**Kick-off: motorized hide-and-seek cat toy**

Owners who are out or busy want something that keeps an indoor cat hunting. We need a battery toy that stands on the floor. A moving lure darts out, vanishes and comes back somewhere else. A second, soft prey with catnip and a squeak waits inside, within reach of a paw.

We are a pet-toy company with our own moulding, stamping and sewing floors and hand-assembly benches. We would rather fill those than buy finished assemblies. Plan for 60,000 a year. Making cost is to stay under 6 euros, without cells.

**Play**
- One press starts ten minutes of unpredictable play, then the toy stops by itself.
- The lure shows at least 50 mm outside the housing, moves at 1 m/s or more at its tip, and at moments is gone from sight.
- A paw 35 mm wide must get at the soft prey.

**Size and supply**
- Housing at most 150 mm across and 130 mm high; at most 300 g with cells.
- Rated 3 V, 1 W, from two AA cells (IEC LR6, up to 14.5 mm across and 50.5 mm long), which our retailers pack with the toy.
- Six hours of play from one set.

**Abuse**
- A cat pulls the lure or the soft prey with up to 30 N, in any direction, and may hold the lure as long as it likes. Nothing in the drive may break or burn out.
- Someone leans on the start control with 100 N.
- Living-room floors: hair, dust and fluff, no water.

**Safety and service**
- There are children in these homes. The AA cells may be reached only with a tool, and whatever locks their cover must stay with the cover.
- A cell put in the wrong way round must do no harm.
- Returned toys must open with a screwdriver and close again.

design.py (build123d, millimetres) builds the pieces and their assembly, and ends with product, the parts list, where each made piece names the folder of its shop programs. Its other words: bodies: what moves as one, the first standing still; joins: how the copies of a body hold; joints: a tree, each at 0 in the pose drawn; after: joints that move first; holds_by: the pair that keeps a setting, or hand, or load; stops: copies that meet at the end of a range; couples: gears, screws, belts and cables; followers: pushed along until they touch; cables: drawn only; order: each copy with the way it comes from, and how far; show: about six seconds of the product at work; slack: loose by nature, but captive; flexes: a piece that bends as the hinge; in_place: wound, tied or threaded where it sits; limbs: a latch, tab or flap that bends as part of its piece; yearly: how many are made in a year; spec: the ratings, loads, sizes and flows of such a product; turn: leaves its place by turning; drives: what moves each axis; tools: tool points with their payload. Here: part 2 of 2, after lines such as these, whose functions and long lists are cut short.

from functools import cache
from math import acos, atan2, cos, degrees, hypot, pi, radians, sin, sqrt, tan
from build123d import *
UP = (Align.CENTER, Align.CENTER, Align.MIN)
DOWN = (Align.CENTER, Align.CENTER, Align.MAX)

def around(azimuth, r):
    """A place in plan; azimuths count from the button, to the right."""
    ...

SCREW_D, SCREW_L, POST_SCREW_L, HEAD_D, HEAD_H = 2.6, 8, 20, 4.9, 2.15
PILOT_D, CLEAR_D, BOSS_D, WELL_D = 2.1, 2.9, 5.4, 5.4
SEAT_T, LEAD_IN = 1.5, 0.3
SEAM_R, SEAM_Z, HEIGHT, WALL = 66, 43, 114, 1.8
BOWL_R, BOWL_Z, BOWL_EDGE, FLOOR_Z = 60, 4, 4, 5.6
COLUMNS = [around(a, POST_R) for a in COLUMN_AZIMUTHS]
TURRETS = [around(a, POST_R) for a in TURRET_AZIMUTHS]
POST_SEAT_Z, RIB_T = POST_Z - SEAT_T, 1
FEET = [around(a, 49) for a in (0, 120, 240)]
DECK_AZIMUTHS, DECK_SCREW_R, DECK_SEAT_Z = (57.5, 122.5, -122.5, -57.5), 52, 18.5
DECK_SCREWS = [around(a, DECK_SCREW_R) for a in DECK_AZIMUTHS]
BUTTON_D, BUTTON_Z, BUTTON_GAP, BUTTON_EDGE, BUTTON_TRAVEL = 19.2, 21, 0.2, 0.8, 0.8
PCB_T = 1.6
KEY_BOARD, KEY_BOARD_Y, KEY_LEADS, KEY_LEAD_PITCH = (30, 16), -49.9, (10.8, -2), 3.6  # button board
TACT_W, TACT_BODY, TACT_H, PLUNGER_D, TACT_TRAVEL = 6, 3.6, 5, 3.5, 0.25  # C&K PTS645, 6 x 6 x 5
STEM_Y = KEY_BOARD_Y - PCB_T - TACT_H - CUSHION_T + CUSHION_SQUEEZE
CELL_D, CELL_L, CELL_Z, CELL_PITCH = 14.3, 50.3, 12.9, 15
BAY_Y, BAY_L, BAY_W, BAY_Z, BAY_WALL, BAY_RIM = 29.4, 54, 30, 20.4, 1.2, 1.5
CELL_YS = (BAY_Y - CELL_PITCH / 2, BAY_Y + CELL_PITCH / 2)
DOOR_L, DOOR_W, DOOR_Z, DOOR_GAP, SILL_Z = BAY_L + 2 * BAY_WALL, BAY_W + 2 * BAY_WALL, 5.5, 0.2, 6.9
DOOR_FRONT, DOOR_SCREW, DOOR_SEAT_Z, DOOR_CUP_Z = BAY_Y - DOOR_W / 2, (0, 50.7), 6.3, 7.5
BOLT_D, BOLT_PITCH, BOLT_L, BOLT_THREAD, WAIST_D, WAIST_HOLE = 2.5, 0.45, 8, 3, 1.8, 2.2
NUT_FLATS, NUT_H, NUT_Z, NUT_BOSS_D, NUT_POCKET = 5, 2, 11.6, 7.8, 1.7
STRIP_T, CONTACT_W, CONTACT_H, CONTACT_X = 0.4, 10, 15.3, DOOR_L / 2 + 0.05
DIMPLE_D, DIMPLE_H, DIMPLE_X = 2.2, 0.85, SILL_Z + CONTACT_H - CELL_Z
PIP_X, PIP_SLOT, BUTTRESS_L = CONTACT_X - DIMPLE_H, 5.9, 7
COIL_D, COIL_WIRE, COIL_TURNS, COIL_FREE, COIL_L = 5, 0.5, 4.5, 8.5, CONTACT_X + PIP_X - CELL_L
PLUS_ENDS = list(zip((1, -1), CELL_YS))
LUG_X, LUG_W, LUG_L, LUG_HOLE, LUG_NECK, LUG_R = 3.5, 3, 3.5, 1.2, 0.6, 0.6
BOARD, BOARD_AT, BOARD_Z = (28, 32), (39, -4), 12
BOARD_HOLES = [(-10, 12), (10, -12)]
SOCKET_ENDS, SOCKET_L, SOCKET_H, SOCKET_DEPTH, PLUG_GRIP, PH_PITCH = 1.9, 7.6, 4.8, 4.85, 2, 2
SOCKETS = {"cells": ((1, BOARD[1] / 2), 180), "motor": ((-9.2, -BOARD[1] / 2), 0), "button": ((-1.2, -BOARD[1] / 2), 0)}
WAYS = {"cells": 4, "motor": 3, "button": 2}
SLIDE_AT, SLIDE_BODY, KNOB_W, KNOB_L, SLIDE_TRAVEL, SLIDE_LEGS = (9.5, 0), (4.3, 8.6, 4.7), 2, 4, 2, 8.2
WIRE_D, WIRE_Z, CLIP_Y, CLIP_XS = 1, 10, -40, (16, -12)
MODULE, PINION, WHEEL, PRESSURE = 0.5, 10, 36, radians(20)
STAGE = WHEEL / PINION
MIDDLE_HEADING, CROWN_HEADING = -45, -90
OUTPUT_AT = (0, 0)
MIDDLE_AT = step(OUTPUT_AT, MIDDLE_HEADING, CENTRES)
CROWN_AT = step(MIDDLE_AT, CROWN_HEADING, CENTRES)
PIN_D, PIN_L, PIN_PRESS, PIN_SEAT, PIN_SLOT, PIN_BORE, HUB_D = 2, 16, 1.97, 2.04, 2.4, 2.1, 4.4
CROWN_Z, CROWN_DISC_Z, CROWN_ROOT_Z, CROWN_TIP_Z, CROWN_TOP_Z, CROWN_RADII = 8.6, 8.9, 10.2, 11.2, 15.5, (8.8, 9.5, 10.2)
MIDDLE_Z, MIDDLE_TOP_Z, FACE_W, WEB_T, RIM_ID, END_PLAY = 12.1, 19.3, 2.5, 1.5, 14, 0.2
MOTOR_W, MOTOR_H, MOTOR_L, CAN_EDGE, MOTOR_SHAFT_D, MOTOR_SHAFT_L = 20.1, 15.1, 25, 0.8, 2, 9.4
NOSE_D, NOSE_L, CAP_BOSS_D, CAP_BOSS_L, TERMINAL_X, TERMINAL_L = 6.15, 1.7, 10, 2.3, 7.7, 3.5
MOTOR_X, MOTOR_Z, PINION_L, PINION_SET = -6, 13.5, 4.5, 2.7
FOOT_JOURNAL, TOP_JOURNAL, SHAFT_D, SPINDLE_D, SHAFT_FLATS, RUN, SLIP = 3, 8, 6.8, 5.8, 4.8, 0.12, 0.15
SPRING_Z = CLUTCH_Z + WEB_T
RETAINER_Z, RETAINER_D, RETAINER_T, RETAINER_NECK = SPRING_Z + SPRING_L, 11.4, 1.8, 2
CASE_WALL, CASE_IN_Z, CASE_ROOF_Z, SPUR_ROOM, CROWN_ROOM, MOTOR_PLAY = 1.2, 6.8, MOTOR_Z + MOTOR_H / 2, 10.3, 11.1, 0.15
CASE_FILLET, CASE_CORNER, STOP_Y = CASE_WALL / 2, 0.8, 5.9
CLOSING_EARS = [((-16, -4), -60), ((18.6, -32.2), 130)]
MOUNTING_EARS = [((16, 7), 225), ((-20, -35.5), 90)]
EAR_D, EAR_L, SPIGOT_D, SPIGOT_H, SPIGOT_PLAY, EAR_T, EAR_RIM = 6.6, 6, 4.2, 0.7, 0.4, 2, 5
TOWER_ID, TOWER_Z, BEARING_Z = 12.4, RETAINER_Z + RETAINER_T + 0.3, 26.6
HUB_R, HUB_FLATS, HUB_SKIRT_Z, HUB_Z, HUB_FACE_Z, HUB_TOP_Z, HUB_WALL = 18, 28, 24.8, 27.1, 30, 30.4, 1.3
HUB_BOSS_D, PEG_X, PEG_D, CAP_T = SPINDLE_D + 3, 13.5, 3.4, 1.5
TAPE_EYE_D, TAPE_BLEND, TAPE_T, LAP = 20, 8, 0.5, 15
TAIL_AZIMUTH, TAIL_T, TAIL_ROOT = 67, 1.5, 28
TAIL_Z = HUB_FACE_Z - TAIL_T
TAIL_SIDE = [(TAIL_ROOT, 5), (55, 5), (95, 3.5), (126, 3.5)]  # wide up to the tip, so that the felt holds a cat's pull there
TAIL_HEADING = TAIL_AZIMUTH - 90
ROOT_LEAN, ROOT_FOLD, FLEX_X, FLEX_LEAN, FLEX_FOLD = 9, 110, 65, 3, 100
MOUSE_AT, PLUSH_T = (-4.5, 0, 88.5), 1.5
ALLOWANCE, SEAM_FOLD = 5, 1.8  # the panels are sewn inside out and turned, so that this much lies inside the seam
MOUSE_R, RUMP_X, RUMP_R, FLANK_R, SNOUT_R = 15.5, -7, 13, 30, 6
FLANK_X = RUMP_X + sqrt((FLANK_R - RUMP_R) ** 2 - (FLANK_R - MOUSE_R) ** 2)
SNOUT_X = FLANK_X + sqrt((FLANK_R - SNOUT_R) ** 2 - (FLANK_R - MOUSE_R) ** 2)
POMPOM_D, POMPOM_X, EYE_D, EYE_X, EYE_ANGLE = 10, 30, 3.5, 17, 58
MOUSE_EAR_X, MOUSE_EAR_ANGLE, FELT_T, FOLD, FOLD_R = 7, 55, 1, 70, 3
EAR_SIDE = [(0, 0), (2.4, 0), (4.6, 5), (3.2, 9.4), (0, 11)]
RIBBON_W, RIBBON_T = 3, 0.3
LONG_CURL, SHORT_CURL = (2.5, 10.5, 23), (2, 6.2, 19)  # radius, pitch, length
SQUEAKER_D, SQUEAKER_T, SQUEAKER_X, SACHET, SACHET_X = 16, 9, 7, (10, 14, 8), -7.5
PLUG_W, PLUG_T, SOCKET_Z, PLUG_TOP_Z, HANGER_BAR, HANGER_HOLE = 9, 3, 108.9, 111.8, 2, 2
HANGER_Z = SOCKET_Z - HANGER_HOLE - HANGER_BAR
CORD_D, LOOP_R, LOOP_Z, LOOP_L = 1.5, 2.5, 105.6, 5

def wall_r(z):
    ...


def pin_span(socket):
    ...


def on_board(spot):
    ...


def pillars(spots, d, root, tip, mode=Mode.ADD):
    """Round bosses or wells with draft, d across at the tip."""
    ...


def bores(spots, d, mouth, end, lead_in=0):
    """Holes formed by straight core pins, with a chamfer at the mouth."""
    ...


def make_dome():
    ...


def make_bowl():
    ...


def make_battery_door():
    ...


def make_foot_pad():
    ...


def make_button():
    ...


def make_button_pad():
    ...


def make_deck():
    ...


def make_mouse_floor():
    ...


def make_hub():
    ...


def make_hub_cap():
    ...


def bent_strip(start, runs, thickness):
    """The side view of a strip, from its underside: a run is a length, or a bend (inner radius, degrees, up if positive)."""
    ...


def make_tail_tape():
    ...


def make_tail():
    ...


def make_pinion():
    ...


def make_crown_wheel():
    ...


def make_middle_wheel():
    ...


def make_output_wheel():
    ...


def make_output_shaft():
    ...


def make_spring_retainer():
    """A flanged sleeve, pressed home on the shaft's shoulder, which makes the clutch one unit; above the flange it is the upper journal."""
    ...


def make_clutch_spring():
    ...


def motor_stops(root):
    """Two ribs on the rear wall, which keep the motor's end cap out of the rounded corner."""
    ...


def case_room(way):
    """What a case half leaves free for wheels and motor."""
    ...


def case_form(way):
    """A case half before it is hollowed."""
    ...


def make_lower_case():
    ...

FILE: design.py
@cache
def make_upper_case():
    closing = [spot for spot, _ in CLOSING_EARS]
    with BuildPart() as case:
        add(case_form(1))
        add(case_room(1), mode=Mode.SUBTRACT)
        motor_stops(CASE_ROOF_Z)
        pillars([OUTPUT_AT], TOWER_ID, CASE_ROOF_Z, TOWER_Z, Mode.SUBTRACT)
        fillet(case.edges(Select.LAST).sort_by(Axis.Z)[-1], CASE_FILLET)
        bores([OUTPUT_AT], TOP_JOURNAL + RUN, TOWER_Z, BEARING_Z, LEAD_IN)
        pillars([MIDDLE_AT], HUB_D - 0.4, CASE_ROOF_Z, MIDDLE_TOP_Z + END_PLAY)
        bores([MIDDLE_AT], PIN_SEAT, MIDDLE_TOP_Z + END_PLAY, CASE_ROOF_Z + CASE_WALL, LEAD_IN)
        pillars([CROWN_AT], HUB_D, CASE_ROOF_Z, CROWN_TOP_Z + END_PLAY)
        with BuildSketch(Plane.XY.offset(CROWN_TOP_Z + END_PLAY)):
            with Locations(CROWN_AT):
                SlotOverall(PIN_SLOT, PIN_SEAT, rotation=CROWN_HEADING)
        extrude(amount=CASE_ROOF_Z + CASE_WALL - CROWN_TOP_Z - END_PLAY, mode=Mode.SUBTRACT)
        chamfer(case.edges(Select.LAST).group_by(Axis.Z)[0], LEAD_IN)
        bores(closing, SPIGOT_D + SPIGOT_PLAY, MOTOR_Z, MOTOR_Z + SPIGOT_H + SLIP)
        bores([spot for spot, _ in CLOSING_EARS + MOUNTING_EARS], CLEAR_D, MOTOR_Z, MOTOR_Z + EAR_T)
    return case.part


def make_motor():
    with BuildPart() as motor:
        with BuildSketch():
            Circle(MOTOR_W / 2)
            Rectangle(MOTOR_W + 1, MOTOR_H, mode=Mode.INTERSECT)
        extrude(amount=-MOTOR_L)
        fillet(motor.edges().group_by(Axis.Z)[-1], CAN_EDGE)  # the bottom of the drawn can
        Cylinder(NOSE_D / 2, NOSE_L, align=UP)
        with Locations((0, 0, -MOTOR_L)):
            Cylinder(CAP_BOSS_D / 2, CAP_BOSS_L, align=DOWN)
            with Locations((TERMINAL_X, 0), (-TERMINAL_X, 0)):
                Box(0.4, 1.8, TERMINAL_L, align=DOWN)
        bores([(0, 0)], MOTOR_SHAFT_D + 0.06, NOSE_L, -MOTOR_L - 1)
    return motor.part


def make_motor_shaft():
    with BuildPart() as shaft:
        with Locations((0, 0, -MOTOR_L - 1)):
            Cylinder(MOTOR_SHAFT_D / 2, MOTOR_L + 1 + MOTOR_SHAFT_L, align=UP)
    return shaft.part


def make_gear_pin():
    with BuildPart() as pin:
        Cylinder(PIN_D / 2, PIN_L, align=UP)
        chamfer(pin.edges().filter_by(GeomType.CIRCLE), 0.2)
    return pin.part


# ---------------------------------------------------------------- electrics
def contact_plate(poles):
    """A plate that lies behind the bay's end wall, with a dimple for each cell; x runs down from its top edge."""
    with BuildPart() as plate:
        with BuildSketch():
            RectangleRounded(CONTACT_H, max(poles) - min(poles) + CONTACT_W, 0.5, align=(Align.MIN, Align.CENTER))
        extrude(amount=STRIP_T)
        for z, mode in ((STRIP_T, Mode.ADD), (0, Mode.SUBTRACT)):
            with Locations(*[(DIMPLE_X, y, z) for y in poles]):
                Cone(DIMPLE_D / 2 + DIMPLE_H, DIMPLE_D / 2, DIMPLE_H, align=UP, mode=mode)
    return plate.part


@cache
def make_cell_contact():
    with BuildPart() as contact:
        add(contact_plate([0]))
        side = Plane((LUG_X, 0, 0), x_dir=(0, 1, 0), z_dir=(1, 0, 0))
        extrude(side * bent_strip((CONTACT_W / 2, 0), [LUG_NECK, (LUG_R, -90), LUG_L], STRIP_T), LUG_W / 2, both=True)
        with Locations(Plane((LUG_X, CONTACT_W / 2 + LUG_NECK + LUG_R, -LUG_R - LUG_L + LUG_W / 2), z_dir=(0, 1, 0))):
            Cylinder(LUG_HOLE / 2, 2, mode=Mode.SUBTRACT)
    return contact.part


@cache
def make_bridge_contact():
    return contact_plate([-CELL_PITCH / 2, CELL_PITCH / 2])


def make_cell_spring():
    with BuildPart() as spring:
        Cylinder(COIL_D / 2, COIL_L, align=UP)
        Cylinder(COIL_D / 2 - COIL_WIRE, COIL_L, align=UP, mode=Mode.SUBTRACT)
    return spring.part


def make_cell():
    with BuildPart() as cell:
        Cylinder(CELL_D / 2, CELL_L - 1.2, align=UP)
        chamfer(cell.edges().filter_by(GeomType.CIRCLE), 0.4)
        Cylinder(2.55, CELL_L, align=UP)
    return cell.part


def make_control_board():
    with BuildPart() as board:
        with BuildSketch():
            RectangleRounded(*BOARD, 1)
            with Locations(*BOARD_HOLES):
                Circle(CLEAR_D / 2, mode=Mode.SUBTRACT)
            with Locations(SLIDE_AT), GridLocations(0, SLIDE_LEGS, 1, 2):
                Circle(0.75, mode=Mode.SUBTRACT)
        extrude(amount=PCB_T)
    return board.part


def make_button_board():
    with BuildPart() as board:
        with BuildSketch():
            RectangleRounded(*KEY_BOARD, 1)
        extrude(amount=PCB_T)
    return board.part


def plug_nose(ways, grip=0):
    """The keyed nose of a JST PHR plug; the socket's mouth is at y = 0 and faces -y."""
    with BuildPart() as nose:
        with Locations((0, 0, 0.6)):
            Box(ways * PH_PITCH + SOCKET_ENDS - 1.2 + grip, SOCKET_DEPTH, SOCKET_H - 1.2, align=(Align.CENTER, Align.MIN, Align.MIN))
            Box((ways - 1) * PH_PITCH, SOCKET_DEPTH, SOCKET_H - 0.6, align=(Align.CENTER, Align.MIN, Align.MIN))
    return nose.part


def make_socket(ways=WAYS["button"]):
    with BuildPart() as socket:  # its pins, like the switches' terminals, are left to the board's footprint
        Box(ways * PH_PITCH + SOCKET_ENDS, SOCKET_L, SOCKET_H, align=(Align.CENTER, Align.MIN, Align.MIN))
        add(plug_nose(ways), mode=Mode.SUBTRACT)
    return socket.part


def make_plug(ways=WAYS["button"]):
    with BuildPart() as plug:
        add(plug_nose(ways, 0.06))
        with Locations((0, 0, 0.3)):
            Box(ways * PH_PITCH + SOCKET_ENDS - 0.1, PLUG_GRIP, SOCKET_H - 0.3, align=(Align.CENTER, Align.MAX, Align.MIN))
    return plug.part


def make_slide_switch():
    with BuildPart() as switch:
        Box(*SLIDE_BODY, align=DOWN)
        with Locations((0, 0, -SLIDE_BODY[2])):
            Box(KNOB_W + 0.1, KNOB_W + SLIDE_TRAVEL, 2, align=UP, mode=Mode.SUBTRACT)
    return switch.part


def make_slide_knob():
    with BuildPart() as knob:
        with Locations((0, 0, 2 - SLIDE_BODY[2])):
            Box(KNOB_W, KNOB_W, KNOB_L + 2, align=DOWN)
    return knob.part


def make_tact_switch():
    with BuildPart() as switch:
        Box(TACT_W, TACT_W, TACT_BODY, align=UP)
        bores([(0, 0)], PLUNGER_D + 0.1, TACT_BODY, 1)
    return switch.part


def make_tact_plunger():
    with BuildPart() as plunger:
        with Locations((0, 0, TACT_H)):
            Cylinder(PLUNGER_D / 2, TACT_H - 1 - TACT_TRAVEL, align=DOWN)
    return plunger.part


def pan_head(shank):
    """A cross-recessed pan head on a shank, which is given as radii and heights from its tip."""
    with BuildPart() as screw:
        with BuildSketch(Plane.XZ):
            Polygon((0, shank[0][1]), *shank, (HEAD_D / 2, 0), (HEAD_D / 2, 1.25), (1.65, HEAD_H), (0, HEAD_H), align=None)
        revolve(axis=Axis.Z)
        with Locations((0, 0, HEAD_H)):
            for turn in (0, 90):
                Box(2.6, 0.6, 1.2, rotation=(0, 0, turn), align=DOWN, mode=Mode.SUBTRACT)
    return screw.part


def make_screw(length=SCREW_L):
    return pan_head([(0.25, -length), (SCREW_D / 2, 0.8 * SCREW_D - length), (SCREW_D / 2, 0)])


def make_door_screw():
    r, waist, end = BOLT_D / 2, WAIST_D / 2, BOLT_THREAD - BOLT_L
    return pan_head([(r - LEAD_IN, -BOLT_L), (r, LEAD_IN - BOLT_L), (r, end), (waist, end + LEAD_IN), (waist, 0)])


def make_door_nut():
    with BuildPart() as nut:
        with BuildSketch():
            RegularPolygon(NUT_FLATS / 2, 6, major_radius=False)
            Circle(BOLT_D / 2, mode=Mode.SUBTRACT)
        extrude(amount=NUT_H)
    return nut.part


# ---------------------------------------------------------------- mouse
def mouse_line(inset=0):
    """The mouse's outline from rump to snout: three tangent arcs."""
    rump, flank, snout = Vector(RUMP_X, 0), Vector(FLANK_X, MOUSE_R - FLANK_R), Vector(SNOUT_X, 0)
    hip = rump + (rump - flank).normalized() * (RUMP_R - inset)
    cheek = snout + (snout - flank).normalized() * (SNOUT_R - inset)
    first = Edge.make_tangent_arc((RUMP_X - RUMP_R + inset, 0), (0, 1), hip)
    second = Edge.make_tangent_arc(hip, first % 1, cheek)
    return Wire([first, second, Edge.make_tangent_arc(cheek, second % 1, (SNOUT_X + SNOUT_R - inset, 0))])


def mouse_section(inset=0):
    line = mouse_line(inset)
    return Face(Wire([*line.edges(), Edge.make_line(line @ 1, line @ 0)]))


def on_mouse(x, angle):
    """A place on the flank at x, so many degrees from the back's seam; its z points outward."""
    out = Vector(x - FLANK_X, sqrt(FLANK_R**2 - (x - FLANK_X) ** 2))
    spot = Plane(Vector(FLANK_X, MOUSE_R - FLANK_R) + out, x_dir=out.rotate(Axis.Z, -90), z_dir=out)
    return Rot(90 + angle, 0, 0) * spot.location


def mouse_plan(inset):
    """The mouse's whole outline in the plane of its seam."""
    with BuildSketch() as plan:
        add(mouse_section(inset))
        mirror(about=Plane.XZ)
    return plan.sketch


def mouse_half(inset=0):
    """One side of the mouse, so far under its skin, with the fold where the plush turns into the seam."""
    with BuildPart() as half:
        revolve(mouse_section(inset), Axis.X, 180)
        if inset:
            split(bisect_by=Plane.XY.offset(inset))
        fillet(half.edges().group_by(Axis.Z)[0], SEAM_FOLD - inset)
    return half.part


@cache
def mouse_room():
    """What a panel leaves free inside itself and its seam allowance."""
    with BuildPart() as room:
        add(mouse_half(PLUSH_T))
        extrude(mouse_plan(ALLOWANCE), PLUSH_T, dir=(0, 0, 1))
    return room.part


@cache
def make_mouse_panel():
    with BuildPart() as panel:
        add(mouse_half())
        add(mouse_room(), mode=Mode.SUBTRACT)
    return panel.part


def make_filling():
    with BuildPart() as wad:
        add(mouse_room())
        with Locations((SQUEAKER_X, 0)):
            add(make_squeaker(), mode=Mode.SUBTRACT)
        with Locations((SACHET_X, 0)):
            add(make_catnip(), mode=Mode.SUBTRACT)
    return wad.part


def make_squeaker():
    with BuildPart() as capsule:
        Cylinder(SQUEAKER_D / 2, SQUEAKER_T)
        fillet(capsule.edges().filter_by(GeomType.CIRCLE), 1.5)
    return capsule.part


def make_catnip():
    with BuildPart() as sachet:
        Box(*SACHET)
        fillet(sachet.edges(), 3)
    return sachet.part


def make_nose():
    with BuildPart() as pompom:
        with BuildSketch():
            Circle(POMPOM_D / 2)
            split(bisect_by=Plane.XZ, keep=Keep.BOTTOM)
            with Locations((-POMPOM_X, 0)):
                add(mouse_section(), mode=Mode.SUBTRACT)
        revolve(axis=Axis.X)
    return pompom.part


def make_eye():
    with BuildPart() as eye:
        Cylinder(EYE_D / 2, 1.2, align=UP)
        fillet(eye.edges().sort_by(Axis.Z)[-1], 1.1)
    return eye.part


def ear_wing():
    with BuildSketch() as wing:
        with BuildLine():
            Polyline(EAR_SIDE[-1], EAR_SIDE[0], EAR_SIDE[1])
            Spline(EAR_SIDE[1:], tangents=((0.7, 0.7), (-1, 0)), tangent_scalars=(1, 1))
        make_face()
    return wing.sketch


@cache
def make_ear():
    """A leaf of felt, cupped along its middle, where it is sewn to the head."""
    hinge = Axis((0, 0, FOLD_R + FELT_T), (0, -1, 0))
    with BuildPart() as ear:
        extrude(mirror(ear_wing(), Plane.YZ, mode=Mode.PRIVATE), FELT_T, dir=(0, 0, 1))
        extrude(Plane.XZ * bent_strip((0, 0), [(FOLD_R, FOLD)], FELT_T), EAR_SIDE[-1][1], dir=(0, 1, 0))
        add(extrude(ear_wing(), FELT_T, dir=(0, 0, 1), mode=Mode.PRIVATE).rotate(hinge, FOLD))
    return ear.part


def curl(radius, pitch, length):
    """A curled ribbon along z, with its sewn end at the origin."""
    with BuildPart() as ribbon:
        with BuildLine() as path:
            Helix(pitch, length, radius, center=(-radius, 0, 0))
        with BuildSketch(Plane.XZ):
            Rectangle(RIBBON_T, RIBBON_W, align=(Align.CENTER, Align.MIN))
        sweep(path=path.line, is_frenet=True)
    return ribbon.part


def make_long_ribbon():
    return curl(*LONG_CURL)


def make_short_ribbon():
    return curl(*SHORT_CURL)


def make_hanger_cord():
    """A loop whose legs are bar-tacked through both seam allowances."""
    with BuildPart() as cord:
        with BuildSketch(Plane.XZ, mode=Mode.PRIVATE) as loop:
            with Locations((0, -LOOP_L / 2)):
                SlotCenterToCenter(LOOP_L, 2 * LOOP_R, rotation=90)
        with BuildSketch(Plane((LOOP_R, 0, 0))):
            Circle(CORD_D / 2)
        sweep(path=loop.sketch.wire())
    return cord.part


@cache
def make_hanger_plug():
    """A flat tang for the crown's socket, with a closed eye for the cord below it."""
    with BuildPart() as plug:
        with BuildSketch(Plane.YZ) as side:
            with Locations((0, HANGER_Z)):
                Rectangle(PLUG_W, PLUG_TOP_Z - HANGER_Z, align=(Align.CENTER, Align.MIN))
            fillet(side.vertices().group_by(Axis.Y)[0], HANGER_BAR)
            with Locations((0, SOCKET_Z - HANGER_HOLE / 2)):
                Circle(HANGER_HOLE / 2, mode=Mode.SUBTRACT)
        extrude(amount=PLUG_T / 2, both=True)
        chamfer(plug.faces().filter_by(Plane.YZ).edges(), LEAD_IN)
    return plug.part


def meshed(turn, heading):
    """The turn of a pinion that lies toward heading from a wheel and meshes with it."""
    return heading + 180 + 180 / PINION - (turn - heading) * STAGE


MIDDLE_TURN = meshed(TAIL_HEADING, MIDDLE_HEADING)
CROWN_TURN = meshed(MIDDLE_TURN, CROWN_HEADING)
PINION_TURN = -90 + 180 / PINION - (CROWN_TURN - 180) * STAGE

if __name__ == "__main__":
    screw, cell, contact, pad, pin = make_screw(), make_cell(), make_cell_contact(), make_foot_pad(), make_gear_pin()
    post_screw = make_screw(POST_SCREW_L)
    panel, filling, ear, eye, coil = make_mouse_panel(), make_filling(), make_ear(), make_eye(), make_cell_spring()
    turned, from_below = Rot(0, 0, TAIL_HEADING), Rot(180, 0, 0)
    motor = Plane((MOTOR_X, CROWN_AT[1], MOTOR_Z), x_dir=(0, 1, 0), z_dir=(1, 0, 0)).location
    board = Pos(*BOARD_AT, BOARD_Z)
    mouths = {name: board * Pos(*spot, PCB_T) * Rot(0, 0, turn) for name, (spot, turn) in SOCKETS.items()}
    key_board = Plane((0, KEY_BOARD_Y, BUTTON_Z), x_dir=(1, 0, 0), z_dir=(0, -1, 0)).location
    bay_end = lambda side, y: Plane((side * (CONTACT_X + STRIP_T), y, SILL_Z + CONTACT_H), x_dir=(0, 0, -1), z_dir=(-side, 0, 0)).location
    mouse = Pos(*MOUSE_AT)
    laid_back = Rot(0, 0, 90) * Pos(0, -EAR_SIDE[-1][1] / 2, FOLD_R + FELT_T - 0.1) * Rot(0, FOLD / 2, 0) * Pos(0, 0, -FOLD_R - FELT_T)
    rump = lambda y, z, way, side: mouse * Plane((RUMP_X - RUMP_R + 0.25, y, z), x_dir=Vector(side).cross(Vector(way)), z_dir=way).location
    assembly = Compound(children=[
        Location() * make_bowl(),  # Bowl-1
        Location() * make_dome(),  # Dome-1
        Location() * make_deck(),  # Deck-1
        Location() * make_mouse_floor(),  # Mouse floor-1
        Location() * make_battery_door(),  # Battery door-1
        Location() * make_button(),  # Button-1
        Plane((0, STEM_Y, BUTTON_Z), z_dir=(0, 1, 0)).location * make_button_pad(),  # Button pad-1
        *[Pos(*spot) * pad for spot in FEET],  # Foot pad
        Location() * make_lower_case(),  # Lower case-1
        Location() * make_upper_case(),  # Upper case-1
        motor * make_motor(),  # Motor-1
        motor * make_motor_shaft(),  # Motor shaft-1
        motor * Pos(0, 0, PINION_SET) * Rot(0, 0, PINION_TURN) * make_pinion(),  # Pinion-1
        *[Pos(*spot, FLOOR_Z) * pin for spot in (CROWN_AT, MIDDLE_AT)],  # Gear pin
        Pos(*CROWN_AT) * Rot(0, 0, CROWN_TURN) * make_crown_wheel(),  # Crown wheel-1
        Pos(*MIDDLE_AT) * Rot(0, 0, MIDDLE_TURN) * make_middle_wheel(),  # Middle wheel-1
        turned * make_output_wheel(),  # Output wheel-1
        turned * make_output_shaft(),  # Output shaft-1
        Pos(0, 0, SPRING_Z) * make_clutch_spring(),  # Clutch spring-1
        Pos(0, 0, RETAINER_Z) * make_spring_retainer(),  # Spring retainer-1
        turned * make_hub(),  # Hub-1
        turned * Pos(0, 0, HUB_TOP_Z) * make_hub_cap(),  # Hub cap-1
        turned * Pos(0, 0, HUB_FACE_Z) * make_tail_tape(),  # Tail tape-1
        turned * Pos(0, 0, TAIL_Z) * make_tail(),  # Tail-1
        *[bay_end(1, y) * contact for y in CELL_YS],  # Cell contact
        bay_end(-1, BAY_Y) * make_bridge_contact(),  # Bridge contact-1
        *[Plane((-side * CONTACT_X, y, CELL_Z), z_dir=(side, 0, 0)).location * coil for side, y in PLUS_ENDS],  # Cell spring
        *[Plane((side * (PIP_X - CELL_L), y, CELL_Z), z_dir=(side, 0, 0)).location * cell for side, y in PLUS_ENDS],  # Cell
        board * make_control_board(),  # Control board-1
        mouths["button"] * make_socket(),  # Socket-1
        mouths["button"] * make_plug(),  # Plug-1
        mouths["motor"] * make_socket(WAYS["motor"]),  # Socket 3P-1
        mouths["motor"] * make_plug(WAYS["motor"]),  # Plug 3P-1
        mouths["cells"] * make_socket(WAYS["cells"]),  # Socket 4P-1
        mouths["cells"] * make_plug(WAYS["cells"]),  # Plug 4P-1
        board * Pos(*SLIDE_AT) * make_slide_switch(),  # Slide switch-1
        board * Pos(*SLIDE_AT) * Pos(0, SLIDE_TRAVEL / 2) * make_slide_knob(),  # Slide knob-1
        key_board * make_button_board(),  # Button board-1
        key_board * Pos(0, 0, PCB_T) * make_tact_switch(),  # Tact switch-1
        key_board * Pos(0, 0, PCB_T) * make_tact_plunger(),  # Tact plunger-1
        *[Pos(*spot, MOTOR_Z + EAR_T) * screw for spot, _ in CLOSING_EARS],  # Case screw
        *[Pos(*spot, MOTOR_Z + EAR_T) * screw for spot, _ in MOUNTING_EARS],  # Gearbox screw
        *[board * Pos(*spot, PCB_T) * screw for spot in BOARD_HOLES],  # Board screw
        *[Pos(*spot, DECK_SEAT_Z) * screw for spot in DECK_SCREWS],  # Deck screw
        Pos(0, 0, HUB_TOP_Z + CAP_T) * screw,  # Hub screw-1
        *[Pos(*spot, POST_SEAT_Z) * from_below * post_screw for spot in TURRETS],  # Floor screw

        *[Pos(*spot, POST_SEAT_Z) * from_below * post_screw for spot in COLUMNS],  # Dome screw
        Pos(*DOOR_SCREW, DOOR_SEAT_Z) * from_below * make_door_screw(),  # Door screw-1
        Pos(*DOOR_SCREW, NUT_Z) * make_door_nut(),  # Door nut-1
        Location() * make_hanger_plug(),  # Hanger plug-1
        Pos(0, 0, LOOP_Z) * make_hanger_cord(),  # Hanger cord-1
        *[mouse * Rot(turn, 0, 0) * panel for turn in (90, -90)],  # Mouse panel
        *[mouse * Rot(turn, 0, 0) * filling for turn in (90, -90)],  # Filling
        mouse * Pos(SQUEAKER_X, 0) * Rot(90, 0, 0) * make_squeaker(),  # Squeaker-1
        mouse * Pos(SACHET_X, 0) * Rot(90, 0, 0) * make_catnip(),  # Catnip-1
        mouse * Pos(POMPOM_X, 0) * make_nose(),  # Nose-1
        *[mouse * on_mouse(EYE_X, side * EYE_ANGLE) * eye for side in (1, -1)],  # Eye
        *[mouse * on_mouse(MOUSE_EAR_X, side * MOUSE_EAR_ANGLE) * laid_back * ear for side in (1, -1)],  # Ear
        rump(1.2, 1.2, (-0.9, 0.33, -0.2), (0, 0, 1)) * make_long_ribbon(),  # Long ribbon-1
        rump(-1.2, -0.8, (-0.95, -0.05, -0.27), (0, 0, -1)) * make_short_ribbon(),  # Short ribbon-1
    ])

CAT_PULL = 30
GREEN, WHITE, NATURAL = "#a3d65c plastic", "#f7f7f7 plastic", "#efece0 plastic"
X, Y, Z = [1, 0, 0], [0, 1, 0], [0, 0, 1]
BACK_X, FRONT, BELOW = [-1, 0, 0], [0, -1, 0], [0, 0, -1]
SCREWS = {"Case screw": 2, "Gearbox screw": 2, "Board screw": 2, "Deck screw": 4, "Hub screw": 1}
POST_SCREWS = {"Floor screw": 2, "Dome screw": 4}
CONNECTORS = {"Plug-1": "Socket-1", "Plug 3P-1": "Socket 3P-1", "Plug 4P-1": "Socket 4P-1"}
MOTOR = "brushed DC motor size 130, 3 V 1 W, 5000 rpm under load, knurled 2 mm shaft"
TACT, SLIDE = "tact switch C&K PTS645, 6 x 6 x 5, 12 V 50 mA", "slide switch SPDT C&K OS102011MS2Q, 12 V 0.1 A"


def copies(name, count=None):
    return [f"{name}-{k + 1}" for k in range(count or (SCREWS | POST_SCREWS)[name])]


def made(name, material, finish, **more):
    return {name: {"folder": name.lower().replace(" ", "_"), "material": material, "finish": finish, **more}}


def bought(name, what, material, finish, grams, **more):
    return {name: {"bought": what, "material": material, "finish": finish, "grams": grams, **more}}


def put(names, way, travel):
    return {"put": names if isinstance(names, list) else [names], "from": way, "travel": travel}


def lead(socket, pole, colour, *way):
    """A wire from one pole of a plug on the control board; way: points with their directions."""
    spot, turn = SOCKETS[socket]
    x, y = on_board(spot)
    out = 1 if turn else -1
    start = ([x + pole * pin_span(socket) / 2, y + out * PLUG_GRIP, BOARD_Z + PCB_T + SOCKET_H / 2], [0, out, 0])
    return {"d": WIRE_D, "finish": f"{colour} plastic", "through": [["frame", list(p), list(d)] for p, d in (start, *way)]}


def lug(y):
    return CONTACT_X + STRIP_T + LUG_R + LUG_L - LUG_W / 2, y - CONTACT_W / 2 - LUG_NECK - LUG_R, SILL_Z + CONTACT_H - LUG_X


def motor_lead(pole, colour):
    z, end = WIRE_Z + pole * 0.6, MOTOR_X - MOTOR_L - TERMINAL_L + 0.6
    return lead("motor", pole, colour, ((28 + pole, -33, z + 2), (-0.3, -1, -0.3)), *[((x, CLIP_Y, z), BACK_X) for x in CLIP_XS], ((-23, CLIP_Y - 0.5, z), BACK_X),
                ((-35 - pole, -34.5 - pole, z + 1), (-0.6, 1, 0.2)), *[((end - 4.5, CROWN_AT[1], MOTOR_Z), Y)] * (pole > 0), ((end, CROWN_AT[1] + pole * TERMINAL_X, MOTOR_Z), (0.8 * (pole > 0), 1, 0)))


def button_lead(pole):
    end = (KEY_LEADS[0], KEY_BOARD_Y, BUTTON_Z + KEY_LEADS[1] + pole * KEY_LEAD_PITCH / 2)
    return lead("button", pole, "white", ((28, -36 - pole, end[2]), (-1, -0.5, 0)), ((17, -41.5, end[2]), (-1, -0.3, 0)), (end, FRONT))


def whisk(azimuth, seconds, root=0, flex=0):
    """A move of the hub to an azimuth, with the tail straight or folded by so much."""
    return {"move": {"tail": azimuth - TAIL_AZIMUTH, "tail root": root, "tail flex": flex}, "seconds": seconds, "steady": bool(root)}


def on_tail(reach, z):
    return [*around(TAIL_AZIMUTH, reach), z]


def leaning(angle):
    return on_tail(sin(radians(angle)), cos(radians(angle)))


HIDE = [(155, 0.2, -90, 0), (170, 0.08, -85, -70), (180, 0.04, -90, -85), (235, 0.12, -110, -90), (355, 0.25, -110, -100), (375, 0.08, -90, -85), (355, 0.08, -85, -70), (345, 0.1, -90, 0)]


MOUSE = ["Hanger cord-1", "Squeaker-1", "Catnip-1", "Nose-1", "Long ribbon-1", "Short ribbon-1", *[c for n in ("Mouse panel", "Filling", "Eye", "Ear") for c in copies(n, 2)]]

product = {
    "name": "Hide-and-seek cat toy",
    "yearly": 60000,
    "pieces": {
        **made("Bowl", "ABS", GREEN), **made("Dome", "ABS", WHITE), **made("Deck", "ABS", GREEN), **made("Mouse floor", "ABS", WHITE),
        **made("Battery door", "ABS", GREEN), **made("Button", "ABS", GREEN), **made("Foot pad", "rubber", "dark grey rubber"),
        **made("Lower case", "ABS", "#e8b923 plastic"), **made("Upper case", "ABS", "#e8b923 plastic"),
        **made("Pinion", "acetal (POM)", NATURAL), **made("Crown wheel", "PA6", NATURAL), **made("Middle wheel", "acetal (POM)", NATURAL),
        **made("Output wheel", "PA6", NATURAL), **made("Output shaft", "acetal (POM)", NATURAL), **made("Spring retainer", "acetal (POM)", NATURAL),
        **made("Clutch spring", "spring steel", "steel"), **made("Hub", "acetal (POM)", GREEN), **made("Hub cap", "acetal (POM)", GREEN),
        **made("Tail", "felt", "#8d8e93 felt"), **made("Tail tape", "fabric", "#8d8e93 fabric"), **made("Button pad", "foam", "black foam"),
        **made("Cell contact", "steel DC01", "nickel"), **made("Bridge contact", "steel DC01", "nickel"), **made("Cell spring", "spring steel", "nickel"),
        **made("Control board", "FR4", "green"), **made("Button board", "FR4", "green"),
        **made("Hanger plug", "ABS", WHITE), **made("Mouse panel", "fabric", "#9b918a fabric"), **made("Ear", "felt", "#86d03c felt"),
        **bought("Motor", MOTOR, "steel", "zinc steel", 16), **bought("Motor shaft", MOTOR, "steel", "steel", 0.9),
        "Gear pin": {"bought": "ISO2338 2x16"}, "Cell": {"bought": "CELL AA", "grams": 23},
        **{name: {"bought": "TAPPING 2.6x8"} for name in SCREWS}, **{name: {"bought": "TAPPING 2.6x20"} for name in POST_SCREWS}, "Door nut": {"bought": "ISO4032 M2.5"},
        **bought("Door screw", "captive pan-head screw M2.5x8 with a waisted shank, cross recess", "steel", "zinc steel", 0.45,
                 threads=[{"male": True, "d": BOLT_D, "pitch": BOLT_PITCH, "from": [0, 0, BOLT_THREAD - BOLT_L], "to": [0, 0, -BOLT_L]}]),
        **bought("Socket", "JST S2B-PH-K side-entry socket, 2 A", "PA6", WHITE, 0.15), **bought("Plug", "JST PHR-2 plug, 2 A", "PA6", WHITE, 0.1),
        **bought("Socket 3P", "JST S3B-PH-K side-entry socket, 2 A", "PA6", WHITE, 0.2), **bought("Plug 3P", "JST PHR-3 plug, 2 A", "PA6", WHITE, 0.12),
        **bought("Socket 4P", "JST S4B-PH-K side-entry socket, 2 A", "PA6", WHITE, 0.25), **bought("Plug 4P", "JST PHR-4 plug, 2 A", "PA6", WHITE, 0.15),
        **bought("Slide switch", SLIDE, "steel", "nickel", 0.5), **bought("Slide knob", SLIDE, "acetal (POM)", "black plastic", 0.1),
        **bought("Tact switch", TACT, "PA6", "black plastic", 0.2), **bought("Tact plunger", TACT, "PA6", "black plastic", 0.05),
        **bought("Squeaker", "air squeaker 16 x 9, a soft bellows with a reed, without cells", "rubber", "white rubber", 1),
        **bought("Catnip", "sachet of dried catnip", "fabric", "#7c8a4d fabric", 0.5),
        **bought("Filling", "wad of polyester fibre filling", "foam", "white foam", 0.5),
        **bought("Nose", "pompom 10 mm", "felt", "#5dd263 felt", 0.15), **bought("Eye", "sew-on bead eye 3.5 mm", "acrylic", "black plastic", 0.02),
        **bought("Long ribbon", "curled satin ribbon 3 x 42", "fabric", "#bcd686 fabric", 0.03),
        **bought("Short ribbon", "curled satin ribbon 3 x 43, tight curl", "fabric", "#bcd686 fabric", 0.03),
        **bought("Hanger cord", "braided polyester cord 1.5 mm, cut to 26 mm", "fabric", "#9fd45a fabric", 0.03),
    },
    "bodies": {
        "frame": ["Bowl-1"],
        "tail hub": ["Output shaft-1", "Output wheel-1", "Clutch spring-1", "Spring retainer-1", "Hub-1", "Hub cap-1", "Hub screw-1", "Tail tape-1"], "tail": ["Tail-1"],
        "middle wheel": ["Middle wheel-1"], "crown wheel": ["Crown wheel-1"], "rotor": ["Motor shaft-1", "Pinion-1"],
        "button": ["Button-1", "Button pad-1"], "plunger": ["Tact plunger-1"], "knob": ["Slide knob-1"], "mouse": MOUSE,
    },
    "joins": [
        ["Pinion-1", "Motor shaft-1", "press"], ["Spring retainer-1", "Output shaft-1", "press"], *[[pin, "Lower case-1", "press"] for pin in copies("Gear pin", 2)],
        ["Hanger plug-1", "Dome-1", "glue"], ["Button pad-1", "Button-1", "glue"], ["Tail-1", "Tail tape-1", "sew"],
        ["Cell spring-1", "Bridge contact-1", "solder"], ["Cell spring-2", "Cell contact-2", "solder"],
        *[[pad, "Bowl-1", "glue"] for pad in copies("Foot pad", 3)],
        *[[socket, "Control board-1", "solder"] for socket in CONNECTORS.values()],
        *[[plug, socket, "press"] for plug, socket in CONNECTORS.items()],
        ["Slide switch-1", "Control board-1", "solder"], ["Tact switch-1", "Button board-1", "solder"],
        ["Mouse panel-1", "Mouse panel-2", "sew"],
        *[[trim, "Mouse panel-1", "sew"] for trim in ("Hanger cord-1", "Nose-1", "Short ribbon-1", "Eye-1", "Ear-1")],
        *[[trim, "Mouse panel-2", "sew"] for trim in ("Long ribbon-1", "Eye-2", "Ear-2")],
    ],
    "joints": [
        {"name": "tail", "type": "hinge", "on": "frame", "moves": "tail hub", "at": [0, 0, TOWER_Z], "axis": Z, "after": {"tail root": -ROOT_FOLD, "tail flex": -FLEX_FOLD}},  # curled up, the tail passes the closed walls
        {"name": "tail root", "type": "hinge", "on": "tail hub", "moves": "tail", "at": on_tail(TAIL_ROOT, HUB_FACE_Z), "axis": leaning(ROOT_LEAN), "range": [-ROOT_FOLD, ROOT_FOLD], "flexes": "Tail tape-1"},
        {"name": "middle wheel", "type": "hinge", "on": "frame", "moves": "middle wheel", "at": [*MIDDLE_AT, MOTOR_Z], "axis": Z},
        {"name": "crown wheel", "type": "hinge", "on": "frame", "moves": "crown wheel", "at": [*CROWN_AT, MOTOR_Z], "axis": Z},
        {"name": "rotor", "type": "hinge", "on": "frame", "moves": "rotor", "at": [MOTOR_X, CROWN_AT[1], MOTOR_Z], "axis": X},
        {"name": "button", "type": "slide", "on": "frame", "moves": "button", "at": [0, -wall_r(BUTTON_Z), BUTTON_Z], "axis": Y, "range": [0, BUTTON_TRAVEL]},
        {"name": "plunger", "type": "slide", "on": "frame", "moves": "plunger", "at": [0, KEY_BOARD_Y - PCB_T - TACT_BODY, BUTTON_Z], "axis": Y, "range": [0, TACT_TRAVEL]},
        {"name": "on-off", "type": "slide", "on": "frame", "moves": "knob", "at": [*on_board(SLIDE_AT), BOARD_Z - SLIDE_BODY[2]], "axis": FRONT, "range": [0, SLIDE_TRAVEL],
         "holds_by": ["Slide switch-1", "Slide knob-1"]},
        {"name": "mouse", "type": "ball", "on": "frame", "moves": "mouse", "at": [0, 0, HANGER_Z + HANGER_BAR], "axis": Z, "slack": True},
    ],
    "stops": [
        {"joint": "button", "at": 0, "between": ["Button-1", "Bowl-1"]},
        {"joint": "button", "at": BUTTON_TRAVEL, "between": ["Button-1", "Button board-1"]},
        {"joint": "plunger", "at": TACT_TRAVEL, "between": ["Tact plunger-1", "Tact switch-1"]},
        *[{"joint": "on-off", "at": at, "between": ["Slide knob-1", "Slide switch-1"]} for at in (0, SLIDE_TRAVEL)],
    ],
    "followers": [{"joint": "plunger", "between": ["Tact plunger-1", "Button pad-1"], "toward": -1}],
    "couples": [
        {"follows": "middle wheel", "drive": "tail", "ratio": -STAGE, "between": ["Middle wheel-1", "Output wheel-1"]},
        {"follows": "crown wheel", "drive": "middle wheel", "ratio": -STAGE, "between": ["Crown wheel-1", "Middle wheel-1"]},
        {"follows": "rotor", "drive": "crown wheel", "ratio": -STAGE, "between": ["Pinion-1", "Crown wheel-1"]},
    ],
    # The tape is softer than the felt, so that it twists on edge and lets the hub draw the tail in past a column; the felt's curl flicks it out at a slot.
    "limbs": [{"name": "tail flex", "of": "Tail-1", "box": [[FLEX_X, -6, -20], [135, 6, 5]], "at": on_tail(FLEX_X, TAIL_Z), "axis": leaning(FLEX_LEAN), "range": [-FLEX_FOLD, FLEX_FOLD]}],
    # 0.5 mN m at the motor through 46.7:1 at 65% gives 15 mN m at 107 rpm. With 1.1 ohm in cells and board it stalls at 41 mN m on 3 V,
    # 29 on 2.4 V and 23 on 2.1 V: a held tail makes the clutch ratchet on fresh cells, and trips the current limit on weak ones. The peak at the hub is what the clutch passes on.
    "drives": [{"joint": "tail", "by": ["Motor-1", "Motor shaft-1"], "rated": 0.015, "peak": 0.03, "speed": 640, "brake": False}],
    "tools": [{"on": "Tail-1", "at": on_tail(TAIL_SIDE[-1][0], 12.5), "payload_kg": 0.002}],
    # Rail: 3 V from two AA cells in series, 0.35 A running and 0.8 A stalled, by the red and black lead to J1 (4 ways, 2 A),
    # through the resettable fuse F1 (holds 0.75 A, against shorts) and the load switch Q5 (4 A). The slide switch works only the gate of Q5, and so cuts the whole rail.
    # Motor: H-bridge Q1 to Q4 (4 A) by the blue and yellow lead from J2 (3 ways). Start button: input PB2 of U1 by the white leads from J3 (2 ways).
    # Stalled motor: U1 reads its current on the shunt R5; after 0.3 s over 0.48 A it stops and backs off, and after five such tries it sleeps.
    "cables": [
        lead("cells", -1, "red", ((38.5, 19, 18.5), (0.2, 1, 0.7)), ((34.5, 23, 20.5), BACK_X), ((30.5, 19.5, 19.5), (0, -1, -0.3)), (lug(CELL_YS[0]), FRONT)),
        lead("cells", 1, "black", ((39, 21.5, 18), (-1, 1, 0.2)), (lug(CELL_YS[1]), (-0.4, 1, 0))),
        motor_lead(1, "blue"), motor_lead(-1, "yellow"), button_lead(1), button_lead(-1),
    ],
    # The leads are soldered to motor, contacts and button board before these go in; a cell goes in tilted, minus end first
    "order": [
        put("Bowl-1", Z, 0),
        {"group": "bridge", "steps": [{"put": ["Bridge contact-1"]}, put("Cell spring-1", X, 5)]},
        {"group": "minus", "steps": [{"put": ["Cell contact-2"]}, put("Cell spring-2", BACK_X, 5)]},
        put("@bridge", Z, 50), put("@minus", Z, 50), put("Cell contact-1", Z, 50),
        {"group": "button", "steps": [{"put": ["Button-1"]}, put("Button pad-1", Y, 10)]},
        {"put": ["@button"], "path": [[0, 3.5, 0], [0, 0, 45]]},
        {"group": "button board", "steps": [{"put": ["Button board-1"]}, put(["Tact switch-1", "Tact plunger-1"], FRONT, 10)]},
        put("@button board", Z, 45),
        {"group": "control board", "steps": [{"put": ["Control board-1"]}, put(list(CONNECTORS.values()), Z, 10), put(["Slide switch-1", "Slide knob-1"], BELOW, 10)]},
        put("@control board", Z, 50), put(copies("Board screw"), Z, 50),
        {"group": "motor", "steps": [{"put": ["Motor-1", "Motor shaft-1"]}, put("Pinion-1", X, 10)]},
        {"group": "clutch", "steps": [{"put": ["Output shaft-1"]}, put("Output wheel-1", Z, 15), put("Clutch spring-1", Z, 15), put("Spring retainer-1", Z, 10)]},
        {"group": "gearbox", "steps": [
            {"put": ["Lower case-1"]}, put(copies("Gear pin", 2), Z, 15), put("Crown wheel-1", Z, 15), put("@motor", Z, 20), put("Middle wheel-1", Z, 15),
            put("@clutch", Z, 20), put("Upper case-1", Z, 20), put(copies("Case screw"), Z, 25)]},
        put("@gearbox", Z, 50), put(copies("Gearbox screw"), Z, 50),
        {"put": ["Plug 4P-1"], "path": [[0, 5.5, 0], [0, 0, 40]]}, {"put": ["Plug-1", "Plug 3P-1"], "path": [[0, -5.5, 0], [0, 0, 40]]},
        put("Door nut-1", Z, 45), put("Deck-1", Z, 35), put(copies("Deck screw"), Z, 40), put("Hub-1", Z, 30),
        {"group": "tail", "steps": [{"put": ["Tail-1"]}, put("Tail tape-1", Z, 5)]},
        {"put": ["@tail"], "in_place": "threaded"}, put("Hub cap-1", Z, 25), put("Hub screw-1", Z, 30),
        {"group": "hanger", "steps": [{"put": ["Hanger plug-1"]}, {"put": ["Hanger cord-1"], "in_place": "threaded"}]},
        {"group": "mouse", "steps": [
            {"put": ["Mouse panel-2"]}, put("@hanger", FRONT, 10), put("Filling-2", FRONT, 20), put(["Squeaker-1", "Catnip-1"], FRONT, 15), put("Filling-1", FRONT, 20), put("Mouse panel-1", FRONT, 20),
            put("Nose-1", X, 10), put(["Eye-1", "Ear-1"], [0, -1, 1], 15), put(["Eye-2", "Ear-2"], [0, 1, 1], 15), put("Long ribbon-1", BACK_X, 10), put("Short ribbon-1", BACK_X, 10)]},
        # The dome lies crown down, so that the hanger's tang stands in its socket while the cement sets
        {"group": "dome", "steps": [{"put": ["Dome-1"]}, put("@mouse", BELOW, 75),
                                    put("Mouse floor-1", BELOW, 20), put(copies("Floor screw"), BELOW, 30)]},
        put("@dome", Z, 30), put(copies("Dome screw"), BELOW, 60),
        put(copies("Cell", 2), BELOW, 25),
        {"put": ["Battery door-1"], "turn": {"at": [0, DOOR_FRONT + DOOR_GAP, BOWL_Z], "axis": X, "angle": -12}, "path": [[0, 2.6, -0.55], [0, 0, -15]]},
        put("Door screw-1", BELOW, 20), put(copies("Foot pad", 3), BELOW, 10),
    ],
    "show": [
        {"move": {"button": BUTTON_TRAVEL}, "seconds": 0.25}, {"move": {"button": 0}, "seconds": 0.25},
        whisk(120, 0.4), whisk(55, 0.5), whisk(90, 0.3),
        *[whisk(*pose) for pose in HIDE], whisk(270, 0.35), whisk(305, 0.3), whisk(270, 0.3),
        *[whisk(360 - azimuth, seconds, -root, -flex) for azimuth, seconds, root, flex in HIDE], whisk(90, 0.35), whisk(TAIL_AZIMUTH, 0.25),
        *[{"move": {"mouse.tilt": swing}, "seconds": 0.25} for swing in (5, -5, 0)],
    ],
    "spec": {"size": [None, 2 * SEAM_R, HEIGHT], "grams": 257, "volts": 3, "watts": 1, "run_hours": 6,  # 211 g and two cells
             "loads": [{"on": "Tail-1", "newtons": CAT_PULL, "way": on_tail(1, 0), "at": on_tail(TAIL_ROOT + LAP, HUB_FACE_Z)},
                       {"on": "Mouse panel-1", "newtons": CAT_PULL, "way": BELOW, "at": [0, 0, MOUSE_AT[2] - MOUSE_R]},
                       {"on": "Button-1", "newtons": 100, "way": Y, "at": [0, -wall_r(BUTTON_Z), BUTTON_Z]}]},
}
